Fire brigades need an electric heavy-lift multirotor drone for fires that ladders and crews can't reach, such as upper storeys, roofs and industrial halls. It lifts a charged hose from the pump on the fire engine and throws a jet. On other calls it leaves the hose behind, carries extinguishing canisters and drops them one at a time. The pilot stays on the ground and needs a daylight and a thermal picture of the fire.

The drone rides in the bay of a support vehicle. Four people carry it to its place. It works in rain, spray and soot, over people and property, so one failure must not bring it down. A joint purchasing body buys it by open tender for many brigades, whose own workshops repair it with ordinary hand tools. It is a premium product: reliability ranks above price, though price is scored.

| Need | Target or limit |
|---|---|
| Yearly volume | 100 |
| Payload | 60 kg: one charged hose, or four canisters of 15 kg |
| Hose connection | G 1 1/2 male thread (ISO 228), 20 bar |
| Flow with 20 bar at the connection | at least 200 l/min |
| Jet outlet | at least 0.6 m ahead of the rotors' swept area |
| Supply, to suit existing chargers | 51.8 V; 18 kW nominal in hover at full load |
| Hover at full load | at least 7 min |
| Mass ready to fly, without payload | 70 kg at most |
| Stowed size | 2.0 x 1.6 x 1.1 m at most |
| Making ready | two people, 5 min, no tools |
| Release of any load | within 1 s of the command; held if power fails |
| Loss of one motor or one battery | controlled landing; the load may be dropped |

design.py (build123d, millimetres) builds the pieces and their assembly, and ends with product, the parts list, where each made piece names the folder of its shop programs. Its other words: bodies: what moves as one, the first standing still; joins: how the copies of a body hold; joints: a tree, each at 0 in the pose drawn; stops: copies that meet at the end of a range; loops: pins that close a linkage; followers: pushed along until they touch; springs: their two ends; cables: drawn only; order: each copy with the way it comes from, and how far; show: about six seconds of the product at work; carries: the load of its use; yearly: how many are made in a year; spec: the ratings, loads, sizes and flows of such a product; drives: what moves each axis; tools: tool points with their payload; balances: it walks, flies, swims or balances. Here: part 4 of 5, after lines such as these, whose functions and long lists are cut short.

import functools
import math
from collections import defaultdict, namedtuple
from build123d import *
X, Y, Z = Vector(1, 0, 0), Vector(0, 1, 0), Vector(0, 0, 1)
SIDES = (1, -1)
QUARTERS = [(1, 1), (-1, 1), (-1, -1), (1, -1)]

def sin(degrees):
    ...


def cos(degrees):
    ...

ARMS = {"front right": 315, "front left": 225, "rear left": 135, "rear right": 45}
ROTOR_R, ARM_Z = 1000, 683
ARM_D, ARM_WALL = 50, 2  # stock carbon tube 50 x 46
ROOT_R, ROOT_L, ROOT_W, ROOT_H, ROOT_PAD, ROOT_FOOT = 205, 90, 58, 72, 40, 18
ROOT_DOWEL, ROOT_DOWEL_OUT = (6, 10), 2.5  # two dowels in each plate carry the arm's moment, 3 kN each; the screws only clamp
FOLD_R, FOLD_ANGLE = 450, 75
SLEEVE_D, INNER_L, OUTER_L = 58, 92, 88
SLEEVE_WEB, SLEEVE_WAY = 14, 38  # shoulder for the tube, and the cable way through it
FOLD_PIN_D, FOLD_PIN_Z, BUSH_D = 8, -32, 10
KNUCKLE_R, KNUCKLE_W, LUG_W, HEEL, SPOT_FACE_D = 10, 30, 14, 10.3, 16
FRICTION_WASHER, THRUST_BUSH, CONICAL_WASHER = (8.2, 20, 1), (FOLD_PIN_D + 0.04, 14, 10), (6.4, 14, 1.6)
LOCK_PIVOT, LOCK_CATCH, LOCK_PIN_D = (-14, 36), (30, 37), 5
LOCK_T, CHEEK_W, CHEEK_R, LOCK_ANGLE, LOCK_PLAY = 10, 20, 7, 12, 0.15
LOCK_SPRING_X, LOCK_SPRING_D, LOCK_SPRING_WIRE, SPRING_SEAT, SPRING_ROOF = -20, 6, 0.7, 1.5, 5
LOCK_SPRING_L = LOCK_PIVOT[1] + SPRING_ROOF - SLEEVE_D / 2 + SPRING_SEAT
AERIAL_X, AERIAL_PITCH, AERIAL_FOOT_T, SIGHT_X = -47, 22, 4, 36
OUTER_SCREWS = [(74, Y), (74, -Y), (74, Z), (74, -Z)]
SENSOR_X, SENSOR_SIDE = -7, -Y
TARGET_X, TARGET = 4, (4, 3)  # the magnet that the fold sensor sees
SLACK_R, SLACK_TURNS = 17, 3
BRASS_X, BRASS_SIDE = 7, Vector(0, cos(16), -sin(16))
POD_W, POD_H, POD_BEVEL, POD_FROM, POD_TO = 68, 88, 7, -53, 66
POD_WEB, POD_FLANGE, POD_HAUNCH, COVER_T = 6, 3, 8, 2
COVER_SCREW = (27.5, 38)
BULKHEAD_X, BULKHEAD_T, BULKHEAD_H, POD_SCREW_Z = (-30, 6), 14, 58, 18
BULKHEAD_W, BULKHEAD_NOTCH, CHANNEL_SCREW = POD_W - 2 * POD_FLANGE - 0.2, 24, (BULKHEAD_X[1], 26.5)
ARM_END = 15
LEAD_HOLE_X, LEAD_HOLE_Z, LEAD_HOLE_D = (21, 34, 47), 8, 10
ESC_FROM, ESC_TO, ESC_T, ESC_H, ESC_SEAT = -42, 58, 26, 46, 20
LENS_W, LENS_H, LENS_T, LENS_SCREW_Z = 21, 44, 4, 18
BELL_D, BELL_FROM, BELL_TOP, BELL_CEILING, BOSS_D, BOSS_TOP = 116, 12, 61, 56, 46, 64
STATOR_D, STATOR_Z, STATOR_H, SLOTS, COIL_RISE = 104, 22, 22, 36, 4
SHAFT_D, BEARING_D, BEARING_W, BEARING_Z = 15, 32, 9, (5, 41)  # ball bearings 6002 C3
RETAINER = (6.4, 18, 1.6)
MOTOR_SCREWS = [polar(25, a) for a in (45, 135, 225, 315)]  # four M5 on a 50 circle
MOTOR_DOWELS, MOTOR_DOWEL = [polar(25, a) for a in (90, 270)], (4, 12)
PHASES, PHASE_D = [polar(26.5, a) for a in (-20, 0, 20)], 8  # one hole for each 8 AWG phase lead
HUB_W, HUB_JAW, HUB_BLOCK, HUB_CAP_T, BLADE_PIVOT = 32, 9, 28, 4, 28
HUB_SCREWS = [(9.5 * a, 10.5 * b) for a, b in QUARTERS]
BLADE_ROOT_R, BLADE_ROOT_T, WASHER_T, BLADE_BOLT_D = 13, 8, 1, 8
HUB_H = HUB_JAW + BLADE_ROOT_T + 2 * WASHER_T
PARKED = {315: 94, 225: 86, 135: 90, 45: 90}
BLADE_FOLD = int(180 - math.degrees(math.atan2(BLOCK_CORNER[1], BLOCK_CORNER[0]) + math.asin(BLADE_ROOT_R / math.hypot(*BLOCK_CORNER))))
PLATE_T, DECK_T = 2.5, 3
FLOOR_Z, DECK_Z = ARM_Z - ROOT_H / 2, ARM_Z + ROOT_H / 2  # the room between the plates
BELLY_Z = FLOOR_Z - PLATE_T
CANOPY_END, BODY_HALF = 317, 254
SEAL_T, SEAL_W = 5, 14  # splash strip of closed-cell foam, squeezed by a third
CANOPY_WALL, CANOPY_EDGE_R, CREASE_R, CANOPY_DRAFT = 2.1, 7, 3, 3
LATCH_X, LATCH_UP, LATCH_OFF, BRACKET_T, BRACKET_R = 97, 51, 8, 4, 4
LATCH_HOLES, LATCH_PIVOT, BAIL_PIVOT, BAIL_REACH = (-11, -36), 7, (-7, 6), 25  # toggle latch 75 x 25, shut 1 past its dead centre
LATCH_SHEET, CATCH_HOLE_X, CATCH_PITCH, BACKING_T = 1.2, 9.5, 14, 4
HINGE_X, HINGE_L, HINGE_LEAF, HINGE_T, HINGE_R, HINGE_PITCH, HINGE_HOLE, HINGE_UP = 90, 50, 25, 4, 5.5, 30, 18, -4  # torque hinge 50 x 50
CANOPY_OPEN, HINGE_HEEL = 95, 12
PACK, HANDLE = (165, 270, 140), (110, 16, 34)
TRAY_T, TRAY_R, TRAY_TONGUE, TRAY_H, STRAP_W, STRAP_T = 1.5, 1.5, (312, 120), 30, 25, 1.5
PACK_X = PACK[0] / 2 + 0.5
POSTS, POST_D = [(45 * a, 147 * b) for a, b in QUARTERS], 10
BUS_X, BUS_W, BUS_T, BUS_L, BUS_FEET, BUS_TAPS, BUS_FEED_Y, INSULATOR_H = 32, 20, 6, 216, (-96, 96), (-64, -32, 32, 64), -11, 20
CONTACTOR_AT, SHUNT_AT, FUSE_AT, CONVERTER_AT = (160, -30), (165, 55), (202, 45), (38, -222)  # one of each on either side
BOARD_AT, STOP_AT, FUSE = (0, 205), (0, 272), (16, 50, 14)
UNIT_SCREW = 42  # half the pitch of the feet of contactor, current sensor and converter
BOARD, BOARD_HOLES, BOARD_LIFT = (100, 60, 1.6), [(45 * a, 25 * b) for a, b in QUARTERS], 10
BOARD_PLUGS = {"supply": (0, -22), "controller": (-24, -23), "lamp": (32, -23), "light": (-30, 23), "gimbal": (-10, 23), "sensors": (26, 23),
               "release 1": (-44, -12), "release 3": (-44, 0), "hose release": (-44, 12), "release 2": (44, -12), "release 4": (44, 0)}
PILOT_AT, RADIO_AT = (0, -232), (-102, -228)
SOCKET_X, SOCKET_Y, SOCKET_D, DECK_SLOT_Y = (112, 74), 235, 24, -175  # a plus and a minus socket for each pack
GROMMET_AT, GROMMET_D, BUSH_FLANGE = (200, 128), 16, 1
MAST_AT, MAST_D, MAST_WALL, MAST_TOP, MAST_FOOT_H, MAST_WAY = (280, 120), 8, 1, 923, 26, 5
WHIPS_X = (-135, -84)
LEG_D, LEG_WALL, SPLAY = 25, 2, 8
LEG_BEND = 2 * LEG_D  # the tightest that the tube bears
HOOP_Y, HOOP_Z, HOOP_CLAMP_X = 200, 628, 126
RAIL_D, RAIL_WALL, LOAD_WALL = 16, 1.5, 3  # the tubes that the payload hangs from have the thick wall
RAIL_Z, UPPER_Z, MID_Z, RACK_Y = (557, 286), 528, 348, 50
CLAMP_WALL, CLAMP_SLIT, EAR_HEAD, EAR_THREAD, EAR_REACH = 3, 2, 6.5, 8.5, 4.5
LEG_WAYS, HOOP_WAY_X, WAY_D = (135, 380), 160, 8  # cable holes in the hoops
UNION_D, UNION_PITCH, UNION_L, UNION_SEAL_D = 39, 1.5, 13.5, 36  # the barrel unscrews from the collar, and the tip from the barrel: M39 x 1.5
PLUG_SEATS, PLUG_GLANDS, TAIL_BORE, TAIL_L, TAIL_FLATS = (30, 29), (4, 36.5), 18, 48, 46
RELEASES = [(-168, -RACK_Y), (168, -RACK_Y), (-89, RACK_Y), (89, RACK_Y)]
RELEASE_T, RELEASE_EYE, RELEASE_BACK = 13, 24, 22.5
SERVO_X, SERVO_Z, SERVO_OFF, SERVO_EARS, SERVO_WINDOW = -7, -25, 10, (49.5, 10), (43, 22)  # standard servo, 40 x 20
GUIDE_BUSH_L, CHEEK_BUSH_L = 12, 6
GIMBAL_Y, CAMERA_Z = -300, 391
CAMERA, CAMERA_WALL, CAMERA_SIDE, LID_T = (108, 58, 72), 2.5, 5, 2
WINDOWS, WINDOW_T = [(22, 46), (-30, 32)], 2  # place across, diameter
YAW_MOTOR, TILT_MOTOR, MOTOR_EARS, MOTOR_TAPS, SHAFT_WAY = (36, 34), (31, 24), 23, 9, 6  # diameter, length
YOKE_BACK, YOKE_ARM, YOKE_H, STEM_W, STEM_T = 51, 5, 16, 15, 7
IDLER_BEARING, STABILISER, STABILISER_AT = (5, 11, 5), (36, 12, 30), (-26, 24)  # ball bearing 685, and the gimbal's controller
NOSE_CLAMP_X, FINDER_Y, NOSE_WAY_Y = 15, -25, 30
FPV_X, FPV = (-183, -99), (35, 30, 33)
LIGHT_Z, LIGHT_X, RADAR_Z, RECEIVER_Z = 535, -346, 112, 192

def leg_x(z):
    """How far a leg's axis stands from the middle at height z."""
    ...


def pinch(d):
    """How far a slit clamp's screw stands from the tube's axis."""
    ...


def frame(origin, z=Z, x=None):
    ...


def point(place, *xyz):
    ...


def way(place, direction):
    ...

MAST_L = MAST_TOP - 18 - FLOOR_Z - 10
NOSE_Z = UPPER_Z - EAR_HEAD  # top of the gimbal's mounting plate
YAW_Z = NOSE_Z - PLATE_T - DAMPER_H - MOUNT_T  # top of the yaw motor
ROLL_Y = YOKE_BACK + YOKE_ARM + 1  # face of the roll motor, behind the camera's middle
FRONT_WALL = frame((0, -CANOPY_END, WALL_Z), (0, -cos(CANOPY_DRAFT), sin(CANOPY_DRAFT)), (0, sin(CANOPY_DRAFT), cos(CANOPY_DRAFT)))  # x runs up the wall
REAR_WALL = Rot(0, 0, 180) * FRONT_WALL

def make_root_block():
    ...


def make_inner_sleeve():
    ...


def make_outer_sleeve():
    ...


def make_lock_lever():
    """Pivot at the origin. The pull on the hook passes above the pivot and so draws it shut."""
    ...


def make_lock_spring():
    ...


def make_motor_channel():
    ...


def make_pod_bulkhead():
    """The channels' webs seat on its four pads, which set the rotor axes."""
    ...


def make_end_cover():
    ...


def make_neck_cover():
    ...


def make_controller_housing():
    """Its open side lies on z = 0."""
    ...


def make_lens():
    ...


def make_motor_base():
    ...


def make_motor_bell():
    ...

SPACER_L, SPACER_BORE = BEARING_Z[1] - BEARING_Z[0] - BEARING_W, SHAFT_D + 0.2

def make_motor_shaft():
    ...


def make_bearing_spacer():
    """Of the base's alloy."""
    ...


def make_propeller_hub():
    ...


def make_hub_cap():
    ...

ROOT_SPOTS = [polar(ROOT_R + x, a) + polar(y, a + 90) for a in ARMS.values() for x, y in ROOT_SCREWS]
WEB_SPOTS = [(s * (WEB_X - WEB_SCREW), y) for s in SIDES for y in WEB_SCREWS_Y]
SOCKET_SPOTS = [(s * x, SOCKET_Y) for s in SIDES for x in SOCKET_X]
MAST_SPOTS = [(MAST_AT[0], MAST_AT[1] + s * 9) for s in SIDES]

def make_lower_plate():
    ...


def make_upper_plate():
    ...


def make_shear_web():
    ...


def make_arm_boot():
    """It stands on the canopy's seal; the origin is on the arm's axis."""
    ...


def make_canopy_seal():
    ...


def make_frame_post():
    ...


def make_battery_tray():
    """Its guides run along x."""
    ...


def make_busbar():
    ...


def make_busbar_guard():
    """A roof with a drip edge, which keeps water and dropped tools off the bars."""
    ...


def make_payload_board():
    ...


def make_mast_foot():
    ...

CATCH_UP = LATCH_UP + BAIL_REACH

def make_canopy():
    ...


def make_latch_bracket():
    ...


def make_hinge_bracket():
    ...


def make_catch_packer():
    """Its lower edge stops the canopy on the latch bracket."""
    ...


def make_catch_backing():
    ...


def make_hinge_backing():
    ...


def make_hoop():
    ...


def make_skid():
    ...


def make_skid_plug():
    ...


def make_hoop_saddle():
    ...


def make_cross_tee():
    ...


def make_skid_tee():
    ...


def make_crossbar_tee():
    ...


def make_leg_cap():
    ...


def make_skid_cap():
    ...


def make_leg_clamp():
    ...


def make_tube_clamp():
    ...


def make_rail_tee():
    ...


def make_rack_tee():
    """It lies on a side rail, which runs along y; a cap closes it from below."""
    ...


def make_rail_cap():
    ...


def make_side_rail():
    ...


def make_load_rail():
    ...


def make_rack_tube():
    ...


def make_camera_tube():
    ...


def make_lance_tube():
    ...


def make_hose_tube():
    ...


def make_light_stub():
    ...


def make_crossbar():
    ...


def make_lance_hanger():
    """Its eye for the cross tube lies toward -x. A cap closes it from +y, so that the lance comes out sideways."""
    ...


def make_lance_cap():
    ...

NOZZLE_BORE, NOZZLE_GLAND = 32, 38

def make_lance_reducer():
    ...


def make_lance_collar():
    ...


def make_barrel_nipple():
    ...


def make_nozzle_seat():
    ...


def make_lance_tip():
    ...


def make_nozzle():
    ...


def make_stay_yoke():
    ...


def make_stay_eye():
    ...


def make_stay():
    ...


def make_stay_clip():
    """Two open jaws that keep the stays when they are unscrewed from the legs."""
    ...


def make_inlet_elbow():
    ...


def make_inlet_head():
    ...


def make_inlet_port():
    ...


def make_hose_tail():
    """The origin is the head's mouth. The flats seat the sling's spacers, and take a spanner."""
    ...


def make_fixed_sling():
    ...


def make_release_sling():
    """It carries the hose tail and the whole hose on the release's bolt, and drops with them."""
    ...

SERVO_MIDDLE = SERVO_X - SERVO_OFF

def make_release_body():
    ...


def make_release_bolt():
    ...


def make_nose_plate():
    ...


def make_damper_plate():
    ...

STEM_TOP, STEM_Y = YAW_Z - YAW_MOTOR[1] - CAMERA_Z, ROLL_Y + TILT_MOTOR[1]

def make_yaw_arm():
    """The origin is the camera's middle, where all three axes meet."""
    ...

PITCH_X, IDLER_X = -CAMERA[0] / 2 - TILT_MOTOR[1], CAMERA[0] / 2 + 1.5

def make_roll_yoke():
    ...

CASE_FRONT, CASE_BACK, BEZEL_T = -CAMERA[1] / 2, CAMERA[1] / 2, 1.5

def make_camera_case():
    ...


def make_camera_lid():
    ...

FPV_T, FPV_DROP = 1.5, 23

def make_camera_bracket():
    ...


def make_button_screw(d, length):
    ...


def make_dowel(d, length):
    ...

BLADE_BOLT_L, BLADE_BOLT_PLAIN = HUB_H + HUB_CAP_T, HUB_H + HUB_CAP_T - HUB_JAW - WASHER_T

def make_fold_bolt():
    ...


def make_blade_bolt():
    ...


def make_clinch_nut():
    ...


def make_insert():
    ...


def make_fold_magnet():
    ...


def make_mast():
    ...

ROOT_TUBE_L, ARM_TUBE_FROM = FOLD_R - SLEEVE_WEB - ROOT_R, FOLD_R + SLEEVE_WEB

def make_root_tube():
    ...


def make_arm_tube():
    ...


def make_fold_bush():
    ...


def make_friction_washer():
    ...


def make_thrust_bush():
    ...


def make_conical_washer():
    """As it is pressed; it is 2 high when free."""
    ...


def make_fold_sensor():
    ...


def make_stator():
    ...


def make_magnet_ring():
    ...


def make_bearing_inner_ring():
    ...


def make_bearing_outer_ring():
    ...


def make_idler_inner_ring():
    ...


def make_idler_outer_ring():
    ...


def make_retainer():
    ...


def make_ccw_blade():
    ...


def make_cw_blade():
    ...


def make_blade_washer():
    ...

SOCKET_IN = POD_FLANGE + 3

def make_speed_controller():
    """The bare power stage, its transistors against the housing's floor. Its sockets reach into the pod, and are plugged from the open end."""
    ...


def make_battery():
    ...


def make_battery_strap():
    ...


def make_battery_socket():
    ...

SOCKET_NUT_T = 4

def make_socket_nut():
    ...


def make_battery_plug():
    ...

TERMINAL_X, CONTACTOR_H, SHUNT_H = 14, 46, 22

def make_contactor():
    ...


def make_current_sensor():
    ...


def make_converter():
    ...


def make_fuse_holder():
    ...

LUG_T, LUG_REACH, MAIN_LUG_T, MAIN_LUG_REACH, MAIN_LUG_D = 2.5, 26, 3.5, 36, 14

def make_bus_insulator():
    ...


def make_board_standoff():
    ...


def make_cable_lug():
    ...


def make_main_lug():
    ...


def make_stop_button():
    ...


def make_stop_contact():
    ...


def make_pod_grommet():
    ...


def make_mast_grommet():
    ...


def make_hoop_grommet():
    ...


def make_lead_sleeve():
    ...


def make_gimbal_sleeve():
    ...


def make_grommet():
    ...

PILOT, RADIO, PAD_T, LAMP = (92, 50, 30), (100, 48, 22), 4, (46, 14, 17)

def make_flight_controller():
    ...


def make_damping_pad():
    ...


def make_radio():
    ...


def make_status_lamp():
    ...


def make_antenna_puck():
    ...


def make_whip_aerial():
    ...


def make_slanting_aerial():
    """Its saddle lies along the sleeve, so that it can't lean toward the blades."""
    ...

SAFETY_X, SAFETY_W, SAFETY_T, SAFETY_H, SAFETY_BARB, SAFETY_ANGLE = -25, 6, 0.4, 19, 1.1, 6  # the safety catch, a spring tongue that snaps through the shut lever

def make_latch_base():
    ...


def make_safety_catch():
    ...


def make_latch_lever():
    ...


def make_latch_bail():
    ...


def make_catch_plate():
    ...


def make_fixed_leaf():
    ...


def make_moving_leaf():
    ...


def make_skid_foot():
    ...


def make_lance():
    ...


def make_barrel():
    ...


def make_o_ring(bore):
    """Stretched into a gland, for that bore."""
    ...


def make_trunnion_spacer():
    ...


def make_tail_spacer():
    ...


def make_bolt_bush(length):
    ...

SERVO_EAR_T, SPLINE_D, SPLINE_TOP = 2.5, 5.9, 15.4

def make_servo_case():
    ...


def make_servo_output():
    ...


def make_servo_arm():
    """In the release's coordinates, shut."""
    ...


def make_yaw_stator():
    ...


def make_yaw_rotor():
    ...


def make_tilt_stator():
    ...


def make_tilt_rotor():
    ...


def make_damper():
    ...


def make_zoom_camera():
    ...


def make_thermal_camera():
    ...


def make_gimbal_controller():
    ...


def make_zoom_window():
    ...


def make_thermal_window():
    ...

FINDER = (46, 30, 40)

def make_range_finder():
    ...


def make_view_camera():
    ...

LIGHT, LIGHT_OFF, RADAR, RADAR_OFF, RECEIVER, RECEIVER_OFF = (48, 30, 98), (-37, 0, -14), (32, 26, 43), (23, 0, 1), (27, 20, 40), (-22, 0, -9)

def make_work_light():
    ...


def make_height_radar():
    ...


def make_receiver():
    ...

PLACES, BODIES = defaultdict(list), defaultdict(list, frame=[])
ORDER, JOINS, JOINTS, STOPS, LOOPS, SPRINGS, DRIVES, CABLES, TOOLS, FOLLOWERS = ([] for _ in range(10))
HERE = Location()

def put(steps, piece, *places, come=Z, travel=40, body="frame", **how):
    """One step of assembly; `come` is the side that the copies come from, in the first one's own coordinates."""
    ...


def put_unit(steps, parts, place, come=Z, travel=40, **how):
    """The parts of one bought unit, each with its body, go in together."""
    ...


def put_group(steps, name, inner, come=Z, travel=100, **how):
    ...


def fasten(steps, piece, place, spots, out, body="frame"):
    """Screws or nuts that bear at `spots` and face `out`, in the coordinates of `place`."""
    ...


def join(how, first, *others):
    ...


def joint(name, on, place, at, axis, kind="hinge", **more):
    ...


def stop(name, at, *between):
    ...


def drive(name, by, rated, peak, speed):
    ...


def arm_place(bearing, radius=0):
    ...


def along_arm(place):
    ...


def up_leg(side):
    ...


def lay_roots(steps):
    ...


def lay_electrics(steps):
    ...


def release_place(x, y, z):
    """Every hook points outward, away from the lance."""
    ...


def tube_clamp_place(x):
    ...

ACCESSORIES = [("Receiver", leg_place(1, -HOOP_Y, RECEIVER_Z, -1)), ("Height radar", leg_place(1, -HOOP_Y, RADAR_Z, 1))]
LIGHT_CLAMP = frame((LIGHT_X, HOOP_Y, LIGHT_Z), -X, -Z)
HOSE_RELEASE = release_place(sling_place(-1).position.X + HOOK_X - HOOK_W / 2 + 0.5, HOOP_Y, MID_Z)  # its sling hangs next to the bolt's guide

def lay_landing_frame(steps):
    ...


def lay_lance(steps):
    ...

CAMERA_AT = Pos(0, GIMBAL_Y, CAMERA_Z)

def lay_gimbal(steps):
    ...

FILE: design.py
def motor_place(bearing, side):
    return arm_place(bearing, ROTOR_R) * Rot(0 if side > 0 else 180, 0, 0) * Pos(0, 0, POD_H / 2)


def rotor_place(bearing, side):
    return motor_place(bearing, side) * Rot(0, 0, side * PARKED[bearing])


def housing_place(bearing, side):
    return arm_place(bearing, ROTOR_R) * frame((0, side * POD_W / 2, 0), Y * side, X)


def rotor_name(arm, side):
    return f"{arm} {'upper' if side > 0 else 'lower'} rotor"


def spin(bearing, side):
    """1 if the rotor turns anticlockwise, seen from above."""
    return side * (1 if bearing in (45, 225) else -1)


def lay_motor(steps, arm, bearing, side):
    parts, turning, place, rotor = [], [], motor_place(bearing, side), rotor_name(arm, side)
    base = put(parts, "Motor base", place, body=f"{arm} arm")
    stator = put(parts, "Stator", place, body=f"{arm} arm")
    join("glue", base, stator)
    bell = put(turning, "Motor bell", rotor_place(bearing, side), body=rotor)
    magnets = put(turning, "Magnet ring", place, come=-Z, body=rotor)
    shaft = put(turning, "Motor shaft", place, travel=70, body=rotor)
    join("glue", bell, magnets)
    join("press", bell, shaft)
    for z, come in zip(BEARING_Z, (-Z, Z)):
        if come == Z:
            put(parts, "Bearing spacer", place * Pos(0, 0, z - SPACER_L), body=rotor)
        join("press", base, put_unit(parts, [("Bearing outer ring", f"{arm} arm"), ("Bearing inner ring", rotor)], place * Pos(0, 0, z), come, 20)[0])
    join("press", base, *put(parts, "Motor dowel", *[place * Pos(p - Z * POD_WEB) for p in MOTOR_DOWELS], come=-Z, travel=10, body=f"{arm} arm"))
    put_group(parts, f"{rotor} bell", turning, way(place, Z), 60)
    fasten(parts, "Retainer", place, [(0, 0, BEARING_Z[0])], -Z, rotor)
    fasten(parts, "Button screw M6x10", place, [(0, 0, BEARING_Z[0] - RETAINER[2])], -Z, rotor)
    channel_at = place * Pos(0, 0, -POD_H / 2)
    channel = put(parts, "Motor channel", channel_at, come=-Z, body=f"{arm} arm")
    fasten(parts, "Cap screw M5x14", place * Pos(0, 0, -POD_WEB), MOTOR_SCREWS, -Z, f"{arm} arm")
    for p in PHASES:
        join("press", put(parts, "Lead sleeve", place * frame(p - Z * POD_WEB, -Z), travel=25, body=f"{arm} arm"), base, channel)
    for s in SIDES:
        holes = [channel_at * frame((x, s * (POD_W / 2 - POD_FLANGE), LEAD_HOLE_Z), -Y * s) for x in LEAD_HOLE_X]
        join("snap", channel, *put(parts, "Pod grommet", *holes, travel=8, body=f"{arm} arm"))
    put_group(steps, f"{rotor} motor", parts, Z * side, 60)
    for s in SIDES:
        fasten(steps, "Button screw M3x10", channel_at, [(CHANNEL_SCREW[0], s * POD_W / 2, CHANNEL_SCREW[1])], Y * s, f"{arm} arm")
    joint(rotor, f"{arm} arm", arm_place(bearing, ROTOR_R), (0, 0, side * (POD_H / 2 + BEARING_Z[1])), Z * spin(bearing, side))
    drive(rotor, [stator, magnets], 9, 15, 21000)  # 0.1 N m an ampere, 150 A; 3500 rpm

def lay_arm(steps, k, arm, bearing):
    parts, body, lock = [], f"{arm} arm", f"{arm} lock"
    fold, pod, inner = arm_place(bearing, FOLD_R), arm_place(bearing, ROTOR_R), f"Inner sleeve-{k}"
    joint(body, "frame", fold, (0, 0, FOLD_PIN_Z), Y, range=[0, FOLD_ANGLE], after={lock: LOCK_ANGLE}, holds_by=[f"Lock lever-{k}", f"Catch pin-{k}"])
    sleeve = put(parts, "Outer sleeve", fold, body=body)
    join("press", sleeve, put(parts, "Fold bush", fold * frame((0, -LUG_W / 2, FOLD_PIN_Z), Y), body=body),
         put(parts, "Catch pin", fold * frame((LOCK_CATCH[0], -CHEEK_W / 2, LOCK_CATCH[1]), Y), body=body))
    join("glue", sleeve, put(parts, "Fold magnet", fold * frame(X * TARGET_X + SENSOR_SIDE * (SLEEVE_D / 2 - TARGET[1]), SENSOR_SIDE), travel=8, body=body))
    fasten(parts, "Brass screw M3x6", fold, [X * BRASS_X + BRASS_SIDE * SLEEVE_D / 2], BRASS_SIDE, body)
    carbon = put(parts, "Arm tube", along_arm(arm_place(bearing, ARM_TUBE_FROM)), travel=OUTER_L, body=body)
    for x, side in OUTER_SCREWS:
        fasten(parts, "Button screw M4x6", fold, [X * x + side * SLEEVE_D / 2], side, body)
    cover_spots = [(a * COVER_SCREW[0], b * COVER_SCREW[1], COVER_T) for a, b in QUARTERS]
    neck_at, end_at = pod * frame((POD_FROM, 0, 0), -X, Y), pod * frame((POD_TO, 0, 0), X, Y)
    put(parts, "Neck cover", neck_at, come=-Z, travel=80, body=body)
    join("glue", carbon, sleeve, *[put(parts, "Pod bulkhead", pod * Pos(x, 0), come=X, travel=60, body=body) for x in BULKHEAD_X])
    fasten(parts, "Button screw M4x6", pod, [(x, 0, BULKHEAD_H / 2) for x in BULKHEAD_X], Z, body)
    for side in SIDES:
        lay_motor(parts, arm, bearing, side)
    for side in SIDES:
        unit, place = [], housing_place(bearing, side)
        join("glue", put(unit, "Controller housing", place, body=body), put(unit, "Speed controller", place, come=-Z, travel=20, body=body))  # potted
        lens_at = place * frame((ESC_TO, 0, ESC_T / 2), X, Z)
        put(unit, "Blue lens" if way(place, Z).Y * sin(bearing) > 0 else "Red lens", lens_at, body=body)
        fasten(unit, "Button screw M3x10", lens_at, [(0, s * LENS_SCREW_Z, LENS_T) for s in SIDES], Z, body)
        put_group(parts, f"{rotor_name(arm, side)} controller", unit, way(place, Z))
        fasten(parts, "Cap screw M4x30", place, [(x, s * POD_SCREW_Z, ESC_SEAT) for x in BULKHEAD_X for s in SIDES], Z, body)
    put(parts, "End cover", end_at, body=body)
    for place in (neck_at, end_at):
        fasten(parts, "Button screw M3x8", place, cover_spots, Z, body)
    put_group(steps, body, parts, way(fold, X))
    put(steps, "Fold bolt", fold * frame((0, -KNUCKLE_W / 2, FOLD_PIN_Z), Y), travel=55)
    bush_at = fold * frame((0, -LUG_W / 2, FOLD_PIN_Z), -Y)
    put(steps, "Thrust bush", bush_at, travel=22)
    put(steps, "Conical washer", bush_at * Pos(0, 0, THRUST_BUSH[2]), travel=12)
    fasten(steps, "Lock nut M6", bush_at, [(0, 0, THRUST_BUSH[2] + CONICAL_WASHER[2])], Z)

    pivot = fold * Pos(LOCK_PIVOT[0], 0, LOCK_PIVOT[1])
    spring_at = pivot * Pos(LOCK_SPRING_X, 0, SPRING_ROOF - LOCK_SPRING_L)
    spring = put(steps, "Lock spring", spring_at)
    lever = put(steps, "Lock lever", pivot, body=lock)
    join("press", inner, put(steps, "Lock pin", pivot * frame((0, -CHEEK_W / 2, 0), Y)))
    joint(lock, "frame", pivot, (0, 0, 0), -Y, range=[0, LOCK_ANGLE])
    SPRINGS.append({"copy": spring, "from": ["frame", spring_at.position], "to": [lock, point(spring_at, 0, 0, LOCK_SPRING_L)]})
    stop(lock, 0, lever, f"Catch pin-{k}")
    stop(lock, LOCK_ANGLE, lever, inner)
    stop(body, 0, sleeve, inner)
    stop(body, FOLD_ANGLE, sleeve, inner)


def lay_propeller(steps, arm, bearing, side):
    parts, rotor, place = [], rotor_name(arm, side), rotor_place(bearing, side) * Pos(0, 0, BOSS_TOP)
    hub = put(parts, "Propeller hub", place, body=rotor)
    pivots = [place * Pos(s * BLADE_PIVOT, 0, HUB_JAW) for s in SIDES]
    washers = put(parts, "Blade washer", *pivots, travel=15, body=rotor)
    for k, (s, pivot, washer) in enumerate(zip(SIDES, pivots, washers)):
        name, root = f"{rotor} blade {k + 1}", point(pivot, 0, 0, WASHER_T + BLADE_ROOT_T / 2)
        blade = put(parts, "CCW blade" if spin(bearing, side) > 0 else "CW blade", frame(root, Z, way(place, X * s)), come=Z * side, travel=20, body=name)
        joint(name, rotor, HERE, root, Z, range=[-BLADE_FOLD, BLADE_FOLD], holds_by=[washer, blade])
        for end in SIDES:
            stop(name, end * BLADE_FOLD, blade, hub)
    put(parts, "Blade washer", *[p * Pos(0, 0, WASHER_T + BLADE_ROOT_T) for p in pivots], travel=15, body=rotor)
    put(parts, "Hub cap", place * Pos(0, 0, HUB_H), travel=15, body=rotor)
    put(parts, "Blade bolt", *[place * Pos(s * BLADE_PIVOT, 0, BLADE_BOLT_L) for s in SIDES], travel=25, body=rotor)  # it springs the cap onto the washers, and so sets the friction
    put_group(steps, f"{rotor} propeller", parts, Z * side, 30)
    fasten(steps, "Cap screw M4x30", place, [(x, y, HUB_H + HUB_CAP_T) for x, y in HUB_SCREWS], Z, rotor)


PACK_Z = DECK_Z + DECK_T + TRAY_T


def lay_deck(steps):
    deck = Pos(0, 0, DECK_Z + DECK_T)
    put(steps, "Whip aerial", *[frame((x, 0, BELLY_Z), -Z) for x in WHIPS_X], travel=15)
    fasten(steps, "Lock nut M5", Pos(0, 0, FLOOR_Z), [(x, 0) for x in WHIPS_X], Z)
    parts, socket_places = [], [deck * Pos(p) for p in SOCKET_SPOTS]
    plate = put(parts, "Upper plate", Pos(0, 0, DECK_Z))
    sockets = put(parts, "Battery socket", *socket_places)
    put(parts, "Socket nut", *[place * Pos(0, 0, -DECK_T - SOCKET_NUT_T) for place in socket_places], come=-Z)
    put_group(steps, "deck", parts)
    fasten(steps, "Button screw M5x10", deck, ROOT_SPOTS, Z)
    fasten(steps, "Button screw M4x8", deck, WEB_SPOTS, Z)
    put(steps, "Battery tray", deck * Rot(0, 0, 90))
    fasten(steps, "Button screw M5x12", Pos(0, 0, PACK_Z), POSTS, Z)
    pad = put(steps, "Damping pad", deck * Pos(PILOT_AT))
    join("glue", pad, plate, put(steps, "Flight controller", deck * Pos(*PILOT_AT, PAD_T)))
    join("glue", plate, put(steps, "Radio", deck * Pos(RADIO_AT)))
    for socket, socket_at in zip(sockets, socket_places):
        join("press", socket, put(steps, "Battery plug", socket_at))  # it is plugged in by hand
    for s in SIDES:
        pack_at = Pos(s * PACK_X, 0, PACK_Z)
        pack = put(steps, "Battery", pack_at)
        join("tie", put(steps, "Battery strap", pack_at, in_place="threaded"), pack)
    mast_at = Pos(*MAST_AT, FLOOR_Z)
    join("snap", "Lower plate-1", put(steps, "Mast grommet", frame((*MAST_AT, BELLY_Z), -Z), travel=8))
    foot = put(steps, "Mast foot", mast_at)
    fasten(steps, "Button screw M3x8", Pos(0, 0, BELLY_Z), MAST_SPOTS, -Z)
    join("glue", put(steps, "Mast", mast_at * Pos(0, 0, 10)), foot, put(steps, "Antenna puck", mast_at * Pos(0, 0, 10 + MAST_L)))


def lay_canopy(steps):
    parts, catches = [], []
    shell = put(parts, "Canopy", HERE, body="canopy")
    for s in SIDES:
        catch = FRONT_WALL * Pos(CATCH_UP + CATCH_HOLE_X, s * LATCH_X)
        put(parts, "Catch backing", catch * Pos(0, 0, -CANOPY_WALL - BACKING_T), come=-Z, body="canopy")
        put(parts, "Catch packer", catch, body="canopy")
        catches.append(put(parts, "Catch plate", catch * Pos(-CATCH_HOLE_X, 0, LATCH_OFF), body="canopy"))
        fasten(parts, "Button screw M4x16", catch, [(0, b * CATCH_PITCH / 2, LATCH_OFF + LATCH_SHEET) for b in SIDES], Z, "canopy")
        hinge = REAR_WALL * Pos(HINGE_UP, s * HINGE_X)
        join("glue", shell, put(parts, "Hinge backing", hinge * Pos(HINGE_HOLE, 0, -CANOPY_WALL - BACKING_T), come=-Z, body="canopy"))
        leaves = put_unit(parts, [("Fixed leaf", "frame"), ("Moving leaf", "canopy")], hinge)
        fasten(parts, "Button screw M4x10", hinge, [(HINGE_HOLE, b * HINGE_PITCH / 2, HINGE_T) for b in SIDES], Z, "canopy")
    put_group(steps, "canopy", parts, path=[[0, 0.8, 8], [0, 1, 30], [0, 0, 260]])
    latches = {}
    for s, side, catch in zip(SIDES, ("left", "right"), catches):
        fasten(steps, "Button screw M4x8", REAR_WALL * Pos(HINGE_UP, s * HINGE_X), [(-HINGE_HOLE, b * HINGE_PITCH / 2, HINGE_T) for b in SIDES], Z)
        place, lever, bail, safety = FRONT_WALL * Pos(LATCH_UP, s * LATCH_X, LATCH_OFF), f"{side} latch", f"{side} bail", f"{side} safety catch"
        tongue, handle, wire = put_unit(steps, [("Latch base", "frame"), ("Safety catch", safety), ("Latch lever", lever), ("Latch bail", bail)], place,
                                        path=[way(place, X * 1.5), way(place, Z * 30)])[1:]
        fasten(steps, "Button screw M4x6", place, [(x, 0, LATCH_SHEET) for x in LATCH_HOLES], Z)
        joint(safety, "frame", place, (SAFETY_X - SAFETY_T / 2, 0, LATCH_SHEET), -Y, range=[0, SAFETY_ANGLE], flexes=tongue)
        joint(lever, "frame", place, (0, 0, LATCH_PIVOT), Y, range=[0, 130], after={safety: SAFETY_ANGLE}, holds_by=[tongue, handle])
        joint(bail, lever, place, (BAIL_PIVOT[0], 0, BAIL_PIVOT[1]), -Y, range=[0, 150])
        FOLLOWERS.append({"joint": bail, "between": [wire, catch], "pushed": True})
        latches[lever] = 130
    joint("canopy", "frame", REAR_WALL, (HINGE_UP, 0, HINGE_R), -Y, range=[0, CANOPY_OPEN], after=latches, holds_by=leaves)
    stop("canopy", CANOPY_OPEN, leaves[1], "Hinge bracket-2")


put(ORDER, "Lower plate", Pos(0, 0, BELLY_Z))
join("glue", "Lower plate-1", put(ORDER, "Canopy seal", Pos(0, 0, FLOOR_Z)))
lay_roots(ORDER)
lay_electrics(ORDER)
lay_landing_frame(ORDER)
lay_lance(ORDER)
lay_gimbal(ORDER)
for number, (arm_name, arm_bearing) in enumerate(ARMS.items(), 1):
    lay_arm(ORDER, number, arm_name, arm_bearing)
lay_deck(ORDER)
lay_canopy(ORDER)
for arm_name, arm_bearing in ARMS.items():
    for rotor_side in SIDES:
        lay_propeller(ORDER, arm_name, arm_bearing, rotor_side)


def via(at, heading=None, place=HERE, body="frame"):
    """A point on a cable's way; without a heading the cable runs on smoothly through it."""
    return body, point(place, Vector(at)), None if heading is None else way(place, heading)


def cable(d, colour, *stations):
    spots = [at for _, at, _ in stations]
    through = [[body, at, (heading or (at - spots[k - 1]).normalized() + (spots[k + 1] - at).normalized()).normalized()] for k, (body, at, heading) in enumerate(stations)]
    CABLES.append({"d": d, "finish": f"{colour} rubber", "through": through})


LUG_Z, PILOT_Z, PLUG_Z = FLOOR_Z + INSULATOR_H + BUS_T + 4, DECK_Z + DECK_T + PAD_T + PILOT[2] / 2, FLOOR_Z + BOARD_LIFT + BOARD[2]


def from_pilot(socket, toward):
    """From a socket of the flight controller down through the deck's slot, and off toward one side."""
    x = PILOT_AT[0] + 13 * (socket - 2.5)
    return [via((x, PILOT_AT[1] + PILOT[1] / 2 + 2, PILOT_Z), Y), via((x, DECK_SLOT_Y, DECK_Z), -Z), via((x + 18 * toward, DECK_SLOT_Y, DECK_Z - 18), X * toward)]


def from_board(plug, heading, rise=34):
    x, y = BOARD_AT[0] + BOARD_PLUGS[plug][0], BOARD_AT[1] + BOARD_PLUGS[plug][1]
    return [via((x, y, PLUG_Z), Z), via(Vector(x, y, PLUG_Z + rise) + heading * 18, heading)]


def back(stations):
    return [(body, at, heading and -heading) for body, at, heading in stations[::-1]]


def down_grommet(a, b, shift=(0, 0)):
    x, y = a * GROMMET_AT[0] + shift[0], b * GROMMET_AT[1] + shift[1]
    return [via((x - 16 * a, y - 11 * b, FLOOR_Z + 18), (a, 0.7 * b, 0)), via((x, y, FLOOR_Z + 3), -Z), via((x, y, BELLY_Z - 4), -Z)]


def through_arm(arm, bearing, y, z, end):
    """Along the root tube, across the fold and in a spiral along the arm tube to `end` in the pod."""
    place, body = arm_place(bearing), f"{arm} arm"
    start, quarters, clock = FOLD_R + 30, 4 * SLACK_TURNS, math.degrees(math.atan2(z, y))
    step = (ROTOR_R + POD_FROM - start) / quarters
    spiral = [via((start + k * step, SLACK_R * cos(clock + 90 * k), SLACK_R * sin(clock + 90 * k)), None, place, body) for k in range(1, quarters + 1)]
    return [via((ROOT_R - 4, y, z), X, place), via((ROOT_R + ROOT_L / 2, y, z), X, place), via((FOLD_R - 30, y, z), X, place),
            via((start, y, z), X, place, body), *spiral, via((ROTOR_R + end, y, z), X, place, body)]


def wire_arm(arm, bearing):
    a, b, body = round(math.sqrt(2) * cos(bearing)), round(math.sqrt(2) * sin(bearing)), f"{arm} arm"
    place, pod = arm_place(bearing), arm_place(bearing, ROTOR_R)

    def plugged(x, side, row):
        return via((x, side * (POD_W / 2 - SOCKET_IN), row * LEAD_HOLE_Z), Y * side, pod, body)

    toward_root = from_pilot(2.5 + 2.5 * a if b < 0 else 2.5 + 1.5 * a, a)
    if b > 0:
        toward_root += [via((a * 75, -115, DECK_Z - 14), Y), via((a * 75, 20, DECK_Z - 14), Y)]
    else:
        toward_root += [via((a * 75, -150, DECK_Z - 18), Y), via((a * 100, -115, ARM_Z + 8), X * a)]
    for side in SIDES:
        for pole, colour in zip(SIDES, ("red", "black")):
            lug = Vector(pole * BUS_X + a * LUG_REACH, b * abs(BUS_TAPS[a < 0]) + 3.4 * side * a, LUG_Z)
            over = [via((a * x, lug.Y, LUG_Z + 10), X * a) for x in (20, 60)] * (pole != a)
            cable(6.5, colour, via(lug, X * a), *over, *through_arm(arm, bearing, 4 * side, 8 * pole, ARM_END), plugged(LEAD_HOLE_X[1 + (pole == side)], side, -side))
        cable(3, "grey", *toward_root, *through_arm(arm, bearing, 11 * side, -8 * side, 5), plugged(LEAD_HOLE_X[0], side, -side))
        for hole, x in zip(PHASES, LEAD_HOLE_X[::-1]):
            cable(6.5, "black", *[via(hole + Z * z, -Z, motor_place(bearing, side), body) for z in (STATOR_Z, -POD_WEB - BUSH_FLANGE)], plugged(x, side, side))
    cable(2, "grey", *toward_root, *through_arm(arm, bearing, -11, -5, 0)[:2], via((FOLD_R + SENSOR_X - 8, -11, 0), X, place),
          via((FOLD_R + SENSOR_X, -SLEEVE_WAY / 2, 0), -Y, place), via((FOLD_R + SENSOR_X, -SLEEVE_D / 2, 0), -Y, place))
    if b < 0:
        x = FOLD_R + AERIAL_X
        cable(2, "black", *from_radio(1 if a < 0 else 3)[:2], *[low(x, -166, X, 54) for x in (-55, 45) if a > 0], *toward_root[3:], *through_arm(arm, bearing, 0, -17, 0)[:2], via((x - 10, 0, -14), X, place),
              *[via((x, 0, z), -Z, place) for z in (ARM_WALL - ARM_D / 2, -SLEEVE_D / 2)])


def from_radio(socket):
    x, slot = RADIO_AT[0] + 13 * (socket - 3), -102 + 6 * socket
    return [via((x, RADIO_AT[1] + RADIO[1] / 2 + 2, DECK_Z + DECK_T + RADIO[2] / 2), Y), via((slot, DECK_SLOT_Y, DECK_Z + DECK_T), -Z), via((slot, DECK_SLOT_Y + 14, DECK_Z - 16), Y)]


def low(x, y, heading=None, high=8):
    """A cable's point over the floor of the bay."""
    return via((x, y, FLOOR_Z + high), heading)


def wire_pack(s):
    """Plus and minus run side by side, so that their fields cancel at the compass."""
    sensor, relay = (Vector(s * x, y, FLOOR_Z + high + 3) for (x, y), high in ((SHUNT_AT, SHUNT_H), (CONTACTOR_AT, CONTACTOR_H)))

    def lug(pole):
        on = INSULATOR_H + (-MAIN_LUG_D / 2 if pole == s else BUS_T + MAIN_LUG_D / 2)
        return [low(s * 70, pole * BUS_FEED_Y, -X * s, on)] * (pole != s) + [low(pole * BUS_X + s * MAIN_LUG_REACH, pole * BUS_FEED_Y, -X * s, on)]

    for pole, x, colour in zip(SIDES, SOCKET_X, ("red", "black")):
        outlet = Vector(s * PACK_X - 45 + 9 * pole, PACK[1] / 2 + 6, PACK_Z + PACK[2] - 25)
        cable(12, colour, via(outlet, Y), via(((outlet.X + s * x) / 2, 195, outlet.Z - 8 - 8 * pole)), via((s * x, SOCKET_Y, DECK_Z + DECK_T + 40), -Z))
    plus, minus = (via((s * x, SOCKET_Y - SOCKET_D / 2, DECK_Z - 12), -Y) for x in SOCKET_X)
    cable(12, "red", plus, low(s * 110, 160, -Y, 59), low(s * 145, 112, None, 54), via(sensor + Vector(0, TERMINAL_X + 6, 3), (0, -1, -0.3)))
    cable(12, "red", via(sensor + Vector(0, -TERMINAL_X - 6, 3), (0, -1, 0.6)), via(relay + Vector(s * TERMINAL_X, 26, 3), (0, -1, 0.3)), via(relay + Vector(s * TERMINAL_X, 6, 3), -Y))
    cable(12, "red", via(relay + Vector(-s * (TERMINAL_X + 6), 0, 3), -X * s), via(relay + Vector(-s * 38, 2, 3), -X * s), *lug(1))
    cable(12, "black", minus, low(s * 97, 160, -Y, 59), low(s * 135, 104, None, 54), low(s * 151, 55, -Y, 36), low(s * 140, 12, None, 44), *lug(-1))
    fuse = Vector(s * FUSE_AT[0], FUSE_AT[1], FLOOR_Z + FUSE[2] / 2)
    cable(3, "red", via(sensor + Vector(s * 6, TERMINAL_X, 0), X * s), low(s * 190, 82, None, 22), via(fuse + Y * FUSE[1] / 2, -Y))
    for t in SIDES:
        cable(3, "red", via(fuse - Y * FUSE[1] / 2, -Y), low(s * 204, -30, -Y, 12), low(s * 165, -80), low(s * 80, -128, -X * s), low(s * 16, -145), to_converter(t, -20 * t + 2 * s))
    cable(3, "grey", *from_pilot(2.5 + 2.5 * s, s), low(s * 75, -140, Y, 50), low(s * 108, -60, Y, 14), low(s * 108, 20, Y, 14), via(sensor + Vector(-s * 15, 0, -12), X * s))
    cable(3, "red", *from_pilot(2.5 + 2.5 * s, s), low(s * 75, -140, Y, 46), low(s * 125, -85, None, 16), via(relay + Vector(0, -23, -33), Y))


def to_converter(side, off):
    """The right converter feeds the flight units, the left one the payload."""
    return low(side * CONVERTER_AT[0] + off, CONVERTER_AT[1] + UNIT_SCREW - 8, -Y, 16)


def wire_supply():
    for s in SIDES:
        wire_pack(s)
        cable(3, "black", low(-BUS_X, -BUS_L / 2, -Y, INSULATOR_H + BUS_T / 2), low(s * 14, -150, -Y, 20), to_converter(s, -12 * s))
        cable(3, "black", *from_pilot(2.5 + 0.5 * s, s)[:2], low(s * 14, -168, None, 34), to_converter(s, -6 * s))
    cable(3, "black", *from_radio(3)[:2], low(-60, -166, X, 44), low(20, -166, X, 34), to_converter(1, 0))
    cable(5, "black", *from_board("supply", -Y, 24), low(0, 110, -Y), low(0, -110, -Y), low(-18, -160, None, 12), to_converter(-1, 0))
    cable(4, "grey", *from_pilot(2, -1)[:2], low(-6, -150, Y, 64), low(-20, 125, Y, 64), *back(from_board("controller", -Y)))
    cable(3, "grey", via((PILOT_AT[0] - PILOT[0] / 2, PILOT_AT[1], PILOT_Z - 5), -X), via((RADIO_AT[0] + RADIO[0] / 2, PILOT_AT[1], PILOT_Z - 5), -X))
    cable(3, "red", *from_pilot(3, 1)[:2], low(6, -150, Y, 64), low(6, 125, Y, 64), low(6, 245, Y, 58), low(*STOP_AT, -Z, 30))
    cable(3, "black", *from_board("lamp", -Y), low(12, 110, -Y), low(12, -110, -Y), low(0, -170, -Y), via((0, SEAL_W + LAMP[1] + 2.5 - CANOPY_END, FLOOR_Z + LAMP[2] / 2), -Y))
    for socket, x in zip((0, 2), WHIPS_X):
        cable(2, "black", *from_radio(socket), low(-104, -70, Y, 22), low(-104 + 4 * socket, -14, None, 20), low(x, 0, -Z, 10 - PLATE_T))
    cable(2, "black", *from_pilot(5, 1), low(80, -140, Y, 54), low(104, -60, Y, 8), low(104, 70, Y, 8), low(150, 111, X, 12), *down_grommet(1, 1, (3, 0)),
          via(((GROMMET_AT[0] + MAST_AT[0]) / 2, MAST_AT[1] + 4, BELLY_Z - 13), X), via((*MAST_AT, BELLY_Z - 2), Z), via((*MAST_AT, FLOOR_Z + 10 + MAST_L), Z))


def to_grommet(plug, a, b, shift):
    """From the payload board past the posts and the root blocks, and down through a grommet."""
    return [*from_board(plug, X * a), low(a * 92, 150, -Y, 14), *[low(a * 98, -60, -Y, 5)] * (b < 0), low(a * 150, b * 111, X * a, 12), *down_grommet(a, b, shift)]


def from_nose(start, a, shift):
    """From a unit on the deck down through a front grommet."""
    return [*start, low(a * 104, -128, None, 26), low(a * 150, -111, X * a, 14), *down_grommet(a, -1, shift)]


def down_leg(side, z, shift=0):
    """Inside the right leg of the front hoop (1) or the left leg of the rear one (-1), and out at height z."""
    hoop = Rot(0, 0, 90 - 90 * side) * Pos(0, -HOOP_Y)
    bend = HOOP_Z - LEG_BEND
    return [via((HOOP_WAY_X + 25, 50, HOOP_Z - 12), -X, hoop), via((HOOP_WAY_X, LEG_D / 2, HOOP_Z + shift), -Y, hoop), via((HOOP_WAY_X + 16, -3, HOOP_Z + shift), X, hoop),
            via((leg_x(HOOP_Z) - LEG_BEND + 5, 0, HOOP_Z), X, hoop), via((leg_x(bend), 0, bend), -up_leg(1), hoop), via((leg_x(z + 16), -3, z + 16), -up_leg(1), hoop),
            via((leg_x(z) + shift, LEG_D / 2, z), Y, hoop)]


def wire_payload():
    lead = RELEASE_BACK + SERVO_EAR_T + 22

    def to_servo(place, reach):
        return [via((reach, lead, SERVO_Z + 12), -X, place), via((SERVO_MIDDLE + 20.2, lead, SERVO_Z), -X, place)]

    for k, (x, y) in enumerate(RELEASES):
        a = 1 if x > 0 else -1
        rail = [via((a * 226, 105, RAIL_Z[0] + 22), -Y), *[via((a * 226, y + a * lead + 24, RAIL_Z[0] + 20), -Y)] * (y < 0 or a < 0)]
        cable(3, "black", *to_grommet(f"release {k + 1}", a, 1, (-3 * a, 1.6 * math.copysign(1, y))), *rail, *to_servo(release_place(x, y, RAIL_Z[0]), 35 if y < 0 else 100))
    cable(3, "black", *to_grommet("hose release", -1, 1, (-2, -2)), *down_leg(-1, LEG_WAYS[1]), via((-240, HOOP_Y - 36, MID_Z + 12)), *to_servo(HOSE_RELEASE, 60))
    light = point(LIGHT_CLAMP, pinch(RAIL_D), EAR_HEAD, 0) + Vector(LIGHT_OFF)
    cable(3, "black", *to_grommet("light", -1, 1, (-2, 2)), via((-218, 150, LIGHT_Z + 48)), via((-222, 162, LIGHT_Z + 6)), via((-262, HOOP_Y - 30, LIGHT_Z - 2), -X), via((-310, HOOP_Y - 16, LIGHT_Z), -X), via(light + Vector(LIGHT[0] / 2, -8, 30), -X))
    starts = from_nose(from_pilot(4, 1) + [low(80, -150, None, 44)], 1, (0, 2)), to_grommet("sensors", 1, -1, (0, -2))
    for (_, place), start, size, off, s in zip(ACCESSORIES, starts, (RECEIVER, RADAR), (RECEIVER_OFF, RADAR_OFF), SIDES):
        end = point(place, pinch(LEG_D), EAR_HEAD, 0) + Vector(off) + Y * size[1] / 2
        cable(3, "black", *start, *down_leg(1, LEG_WAYS[0], -1.6 * s), via((end.X / 2 + leg_x(LEG_WAYS[0]) / 2, 32 - HOOP_Y, (end.Z + LEG_WAYS[0]) / 2)), via(end, -Y))
    down = [via((-216, -155, UPPER_Z + 45)), via((-200, 16 - HOOP_Y, UPPER_Z), X)]
    for x, socket, s in zip(FPV_X, (4, 5), SIDES):
        end = point(tube_clamp_place(x), pinch(RAIL_D), EAR_HEAD, 0) + Vector(0, FPV[1] / 2, -FPV_DROP)
        cable(2, "black", *from_nose(from_radio(socket), -1, (-3.5, 1.5 * s)), *down, *[via((x - 25, 16 - HOOP_Y, UPPER_Z), X)] * (s < 0), via(end, -Y))
    nose = [*down, via((-30, 16 - HOOP_Y, UPPER_Z), X), via((0, -HOOP_Y, UPPER_Z + 14), -Y), via((0, GIMBAL_Y + 55, NOSE_Z + 18), -Y)]
    cable(3, "black", *to_grommet("gimbal", -1, -1, (2, 2)), *nose, via((0, GIMBAL_Y + FINDER_Y + FINDER[1] / 2, NOSE_Z + 18), -Y))
    to_yaw = [*nose, via((0, GIMBAL_Y + NOSE_WAY_Y, NOSE_Z - PLATE_T), -Z), via((0, GIMBAL_Y + YAW_MOTOR[0] / 2, YAW_Z - 10), -Y)]
    cable(3, "black", *to_grommet("gimbal", -1, -1, (2, -2)), *to_yaw)
    cable(3, "blue", *from_nose(from_radio(6), -1, (-1, 0)), *to_yaw)
    yaw, roll, pitch = ({"place": CAMERA_AT, "body": f"camera {axis}"} for axis in ("yaw", "roll", "pitch"))
    cable(2, "black", via((0, 0, STEM_TOP + 1), -Z, **yaw), via((0, 0, STEM_TOP - STEM_T), -Z, **yaw), via((0, 10, STEM_TOP - STEM_T - 8), Y, **yaw), via((0, STEM_Y - 24, STEM_TOP - STEM_T - 3), Y, **yaw),
          via((0, STEM_Y - 3, STEM_TOP - STEM_T - 24), -Z, **yaw), via((0, STEM_Y - 5, TILT_MOTOR[0] / 2), -Z, **yaw))
    cable(2, "black", via((1.5 - TILT_MOTOR[0] / 2, ROLL_Y + 6, 0), -X, **roll), via((PITCH_X + 6, ROLL_Y + 2, 0), -X, **roll), via((PITCH_X - YOKE_ARM - 3, ROLL_Y - 14, 0), -Y, **roll),
          via((PITCH_X - YOKE_ARM - 8, 10, 0), -Y, **roll), via((PITCH_X - YOKE_ARM, 0, 0), X, **roll), via((PITCH_X + 1, 0, 0), X, **roll))
    (x, z), wall = STABILISER_AT, CAMERA_SIDE - CAMERA[0] / 2
    cable(2, "black", via((-CAMERA[0] / 2, 0, 0), X, **pitch), via((wall, 0, 0), X, **pitch), via((wall + 3, -8, 6), None, **pitch), via((wall + 7, -12, z - 6), None, **pitch), via((x - 8, CASE_BACK - STABILISER[2], z), Y, **pitch))
    for (core, d), s in zip(WINDOWS, SIDES):
        cable(2, "black", via((x + STABILISER[0] / 2, 12 + 5 * s, z), X, **pitch), via((core - s * (d / 2 - 2), 12 + 5 * s, 8), X * s, **pitch))


for arm_name, arm_bearing in ARMS.items():
    wire_arm(arm_name, arm_bearing)
wire_supply()
wire_payload()


def copies(piece, shape):
    return [place * shape for place in PLACES[piece]]


if __name__ == "__main__":
    assembly = Compound(children=[
        *copies("Lower plate", make_lower_plate()),  # Lower plate
        *copies("Canopy seal", make_canopy_seal()),  # Canopy seal
        *copies("Root block", make_root_block()),  # Root block
        *copies("Root dowel", make_dowel(*ROOT_DOWEL)),  # Root dowel
        *copies("Root tube", make_root_tube()),  # Root tube
        *copies("Arm boot", make_arm_boot()),  # Arm boot
        *copies("Inner sleeve", make_inner_sleeve()),  # Inner sleeve
        *copies("Slanting aerial", make_slanting_aerial()),  # Slanting aerial
        *copies("Fold sensor", make_fold_sensor()),  # Fold sensor
        *copies("Friction washer", make_friction_washer()),  # Friction washer
        *copies("Frame post", make_frame_post()),  # Frame post
        *copies("Bus insulator", make_bus_insulator()),  # Bus insulator
        *copies("Busbar", make_busbar()),  # Busbar
        *copies("Cable lug", make_cable_lug()),  # Cable lug
        *copies("Main lug", make_main_lug()),  # Main lug
        *copies("Busbar guard", make_busbar_guard()),  # Busbar guard
        *copies("Insert", make_insert()),  # Insert
        *copies("Shear web", make_shear_web()),  # Shear web
        *copies("Clinch nut", make_clinch_nut()),  # Clinch nut
        *copies("Contactor", make_contactor()),  # Contactor
        *copies("Current sensor", make_current_sensor()),  # Current sensor
        *copies("Converter", make_converter()),  # Converter
        *copies("Fuse holder", make_fuse_holder()),  # Fuse holder
        *copies("Board standoff", make_board_standoff()),  # Board standoff
        *copies("Payload board", make_payload_board()),  # Payload board
        *copies("Stop button", make_stop_button()),  # Stop button
        *copies("Stop contact", make_stop_contact()),  # Stop contact
        *copies("Grommet", make_grommet()),  # Grommet
        *copies("Status lamp", make_status_lamp()),  # Status lamp
        *copies("Latch bracket", make_latch_bracket()),  # Latch bracket
        *copies("Hinge bracket", make_hinge_bracket()),  # Hinge bracket
        *copies("Hoop saddle", make_hoop_saddle()),  # Hoop saddle
        *copies("Hoop", make_hoop()),  # Hoop
        *copies("Side rail", make_side_rail()),  # Side rail
        *copies("Load rail", make_load_rail()),  # Load rail
        *copies("Rail tee", make_rail_tee()),  # Rail tee
        *copies("Rack tube", make_rack_tube()),  # Rack tube
        *copies("Release body", make_release_body()),  # Release body
        *copies("Guide bush", make_bolt_bush(GUIDE_BUSH_L)),  # Guide bush
        *copies("Cheek bush", make_bolt_bush(CHEEK_BUSH_L)),  # Cheek bush
        *copies("Servo case", make_servo_case()),  # Servo case
        *copies("Servo output", make_servo_output()),  # Servo output
        *copies("Release bolt", make_release_bolt()),  # Release bolt
        *copies("Servo arm", make_servo_arm()),  # Servo arm
        *copies("Rack tee", make_rack_tee()),  # Rack tee
        *copies("Rail cap", make_rail_cap()),  # Rail cap
        *copies("Cross tee", make_cross_tee()),  # Cross tee
        *copies("Light stub", make_light_stub()),  # Light stub
        *copies("Tube clamp", make_tube_clamp()),  # Tube clamp
        *copies("Work light", make_work_light()),  # Work light
        *copies("Leg cap", make_leg_cap()),  # Leg cap
        *copies("Camera tube", make_camera_tube()),  # Camera tube
        *copies("Lance tube", make_lance_tube()),  # Lance tube
        *copies("Hose tube", make_hose_tube()),  # Hose tube
        *copies("Lance hanger", make_lance_hanger()),  # Lance hanger
        *copies("Lance cap", make_lance_cap()),  # Lance cap
        *copies("Fixed sling", make_fixed_sling()),  # Fixed sling
        *copies("Release sling", make_release_sling()),  # Release sling
        *copies("Leg clamp", make_leg_clamp()),  # Leg clamp
        *copies("Hoop grommet", make_hoop_grommet()),  # Hoop grommet
        *copies("Skid tee", make_skid_tee()),  # Skid tee
        *copies("Receiver", make_receiver()),  # Receiver
        *copies("Height radar", make_height_radar()),  # Height radar
        *copies("Crossbar", make_crossbar()),  # Crossbar
        *copies("Crossbar tee", make_crossbar_tee()),  # Crossbar tee
        *copies("Skid", make_skid()),  # Skid
        *copies("Skid foot", make_skid_foot()),  # Skid foot
        *copies("Skid plug", make_skid_plug()),  # Skid plug
        *copies("Skid cap", make_skid_cap()),  # Skid cap
        *copies("Lance", make_lance()),  # Lance
        *copies("Inlet elbow", make_inlet_elbow()),  # Inlet elbow
        *copies("Inlet head", make_inlet_head()),  # Inlet head
        *copies("Inlet port", make_inlet_port()),  # Inlet port
        *copies("Hose tail", make_hose_tail()),  # Hose tail

        *copies("Lance reducer", make_lance_reducer()),  # Lance reducer
        *copies("Trunnion spacer", make_trunnion_spacer()),  # Trunnion spacer
        *copies("Tail spacer", make_tail_spacer()),  # Tail spacer
        *copies("Stay clip", make_stay_clip()),  # Stay clip
        *copies("Stay yoke", make_stay_yoke()),  # Stay yoke
        *copies("Barrel", make_barrel()),  # Barrel
        *copies("Lance collar", make_lance_collar()),  # Lance collar
        *copies("Barrel nipple", make_barrel_nipple()),  # Barrel nipple
        *copies("Nozzle seat", make_nozzle_seat()),  # Nozzle seat
        *copies("Nozzle", make_nozzle()),  # Nozzle
        *copies("O-ring 25", make_o_ring(PLUG_SEATS[1])),  # O-ring 25
        *copies("O-ring 26", make_o_ring(PLUG_SEATS[0])),  # O-ring 26
        *copies("O-ring 28", make_o_ring(NOZZLE_BORE)),  # O-ring 28
        *copies("O-ring 32", make_o_ring(UNION_SEAL_D)),  # O-ring 32
        *copies("Lance tip", make_lance_tip()),  # Lance tip
        *copies("Stay", make_stay()),  # Stay
        *copies("Stay eye", make_stay_eye()),  # Stay eye
        *copies("Camera case", make_camera_case()),  # Camera case
        *copies("Gimbal sleeve", make_gimbal_sleeve()),  # Gimbal sleeve
        *copies("Camera lid", make_camera_lid()),  # Camera lid
        *copies("Zoom window", make_zoom_window()),  # Zoom window
        *copies("Zoom camera", make_zoom_camera()),  # Zoom camera
        *copies("Thermal window", make_thermal_window()),  # Thermal window
        *copies("Thermal camera", make_thermal_camera()),  # Thermal camera
        *copies("Gimbal controller", make_gimbal_controller()),  # Gimbal controller
        *copies("Tilt stator", make_tilt_stator()),  # Tilt stator
        *copies("Tilt rotor", make_tilt_rotor()),  # Tilt rotor
        *copies("Roll yoke", make_roll_yoke()),  # Roll yoke
        *copies("Idler pin", make_dowel(5, 14)),  # Idler pin
        *copies("Idler outer ring", make_idler_outer_ring()),  # Idler outer ring
        *copies("Idler inner ring", make_idler_inner_ring()),  # Idler inner ring
        *copies("Yaw arm", make_yaw_arm()),  # Yaw arm
        *copies("Yaw stator", make_yaw_stator()),  # Yaw stator
        *copies("Yaw rotor", make_yaw_rotor()),  # Yaw rotor
        *copies("Damper plate", make_damper_plate()),  # Damper plate
        *copies("Damper", make_damper()),  # Damper
        *copies("Nose plate", make_nose_plate()),  # Nose plate
        *copies("Range finder", make_range_finder()),  # Range finder
        *copies("Camera bracket", make_camera_bracket()),  # Camera bracket
        *copies("View camera", make_view_camera()),  # View camera
        *copies("Outer sleeve", make_outer_sleeve()),  # Outer sleeve
        *copies("Fold bush", make_fold_bush()),  # Fold bush
        *copies("Catch pin", make_dowel(LOCK_PIN_D, CHEEK_W)),  # Catch pin
        *copies("Fold magnet", make_fold_magnet()),  # Fold magnet
        *copies("Arm tube", make_arm_tube()),  # Arm tube
        *copies("Neck cover", make_neck_cover()),  # Neck cover
        *copies("Pod bulkhead", make_pod_bulkhead()),  # Pod bulkhead
        *copies("Motor base", make_motor_base()),  # Motor base
        *copies("Stator", make_stator()),  # Stator
        *copies("Motor bell", make_motor_bell()),  # Motor bell
        *copies("Magnet ring", make_magnet_ring()),  # Magnet ring
        *copies("Motor shaft", make_motor_shaft()),  # Motor shaft
        *copies("Bearing outer ring", make_bearing_outer_ring()),  # Bearing outer ring
        *copies("Bearing inner ring", make_bearing_inner_ring()),  # Bearing inner ring
        *copies("Bearing spacer", make_bearing_spacer()),  # Bearing spacer
        *copies("Retainer", make_retainer()),  # Retainer
        *copies("Motor dowel", make_dowel(*MOTOR_DOWEL)),  # Motor dowel
        *copies("Motor channel", make_motor_channel()),  # Motor channel
        *copies("Lead sleeve", make_lead_sleeve()),  # Lead sleeve
        *copies("Pod grommet", make_pod_grommet()),  # Pod grommet
        *copies("Controller housing", make_controller_housing()),  # Controller housing
        *copies("Speed controller", make_speed_controller()),  # Speed controller
        *copies("Red lens", make_lens()),  # Red lens
        *copies("Blue lens", make_lens()),  # Blue lens
        *copies("End cover", make_end_cover()),  # End cover
        *copies("Fold bolt", make_fold_bolt()),  # Fold bolt
        *copies("Thrust bush", make_thrust_bush()),  # Thrust bush
        *copies("Conical washer", make_conical_washer()),  # Conical washer
        *copies("Lock spring", make_lock_spring()),  # Lock spring
        *copies("Lock lever", make_lock_lever()),  # Lock lever
        *copies("Lock pin", make_dowel(LOCK_PIN_D, CHEEK_W)),  # Lock pin
        *copies("Whip aerial", make_whip_aerial()),  # Whip aerial
        *copies("Upper plate", make_upper_plate()),  # Upper plate
        *copies("Battery socket", make_battery_socket()),  # Battery socket
        *copies("Socket nut", make_socket_nut()),  # Socket nut
        *copies("Battery tray", make_battery_tray()),  # Battery tray
        *copies("Damping pad", make_damping_pad()),  # Damping pad
        *copies("Flight controller", make_flight_controller()),  # Flight controller
        *copies("Radio", make_radio()),  # Radio
        *copies("Battery plug", make_battery_plug()),  # Battery plug
        *copies("Battery", make_battery()),  # Battery
        *copies("Battery strap", make_battery_strap()),  # Battery strap
        *copies("Mast grommet", make_mast_grommet()),  # Mast grommet
        *copies("Mast foot", make_mast_foot()),  # Mast foot
        *copies("Mast", make_mast()),  # Mast
        *copies("Antenna puck", make_antenna_puck()),  # Antenna puck
        *copies("Canopy", make_canopy()),  # Canopy
        *copies("Catch backing", make_catch_backing()),  # Catch backing
        *copies("Catch packer", make_catch_packer()),  # Catch packer
        *copies("Catch plate", make_catch_plate()),  # Catch plate
        *copies("Hinge backing", make_hinge_backing()),  # Hinge backing
        *copies("Fixed leaf", make_fixed_leaf()),  # Fixed leaf
        *copies("Moving leaf", make_moving_leaf()),  # Moving leaf
        *copies("Latch base", make_latch_base()),  # Latch base
        *copies("Safety catch", make_safety_catch()),  # Safety catch
        *copies("Latch lever", make_latch_lever()),  # Latch lever
        *copies("Latch bail", make_latch_bail()),  # Latch bail
        *copies("Propeller hub", make_propeller_hub()),  # Propeller hub
        *copies("Blade washer", make_blade_washer()),  # Blade washer
        *copies("CW blade", make_cw_blade()),  # CW blade
        *copies("Hub cap", make_hub_cap()),  # Hub cap
        *copies("Blade bolt", make_blade_bolt()),  # Blade bolt
        *copies("CCW blade", make_ccw_blade()),  # CCW blade
        *copies("Brass screw M3x6", make_button_screw(3, 6)),  # Brass screw M3x6
        *copies("Button screw M3x10", make_button_screw(3, 10)),  # Button screw M3x10
        *copies("Button screw M3x12", make_button_screw(3, 12)),  # Button screw M3x12
        *copies("Button screw M3x6", make_button_screw(3, 6)),  # Button screw M3x6
        *copies("Button screw M3x8", make_button_screw(3, 8)),  # Button screw M3x8
        *copies("Button screw M4x10", make_button_screw(4, 10)),  # Button screw M4x10
        *copies("Button screw M4x14", make_button_screw(4, 14)),  # Button screw M4x14
        *copies("Button screw M4x16", make_button_screw(4, 16)),  # Button screw M4x16
        *copies("Button screw M4x6", make_button_screw(4, 6)),  # Button screw M4x6
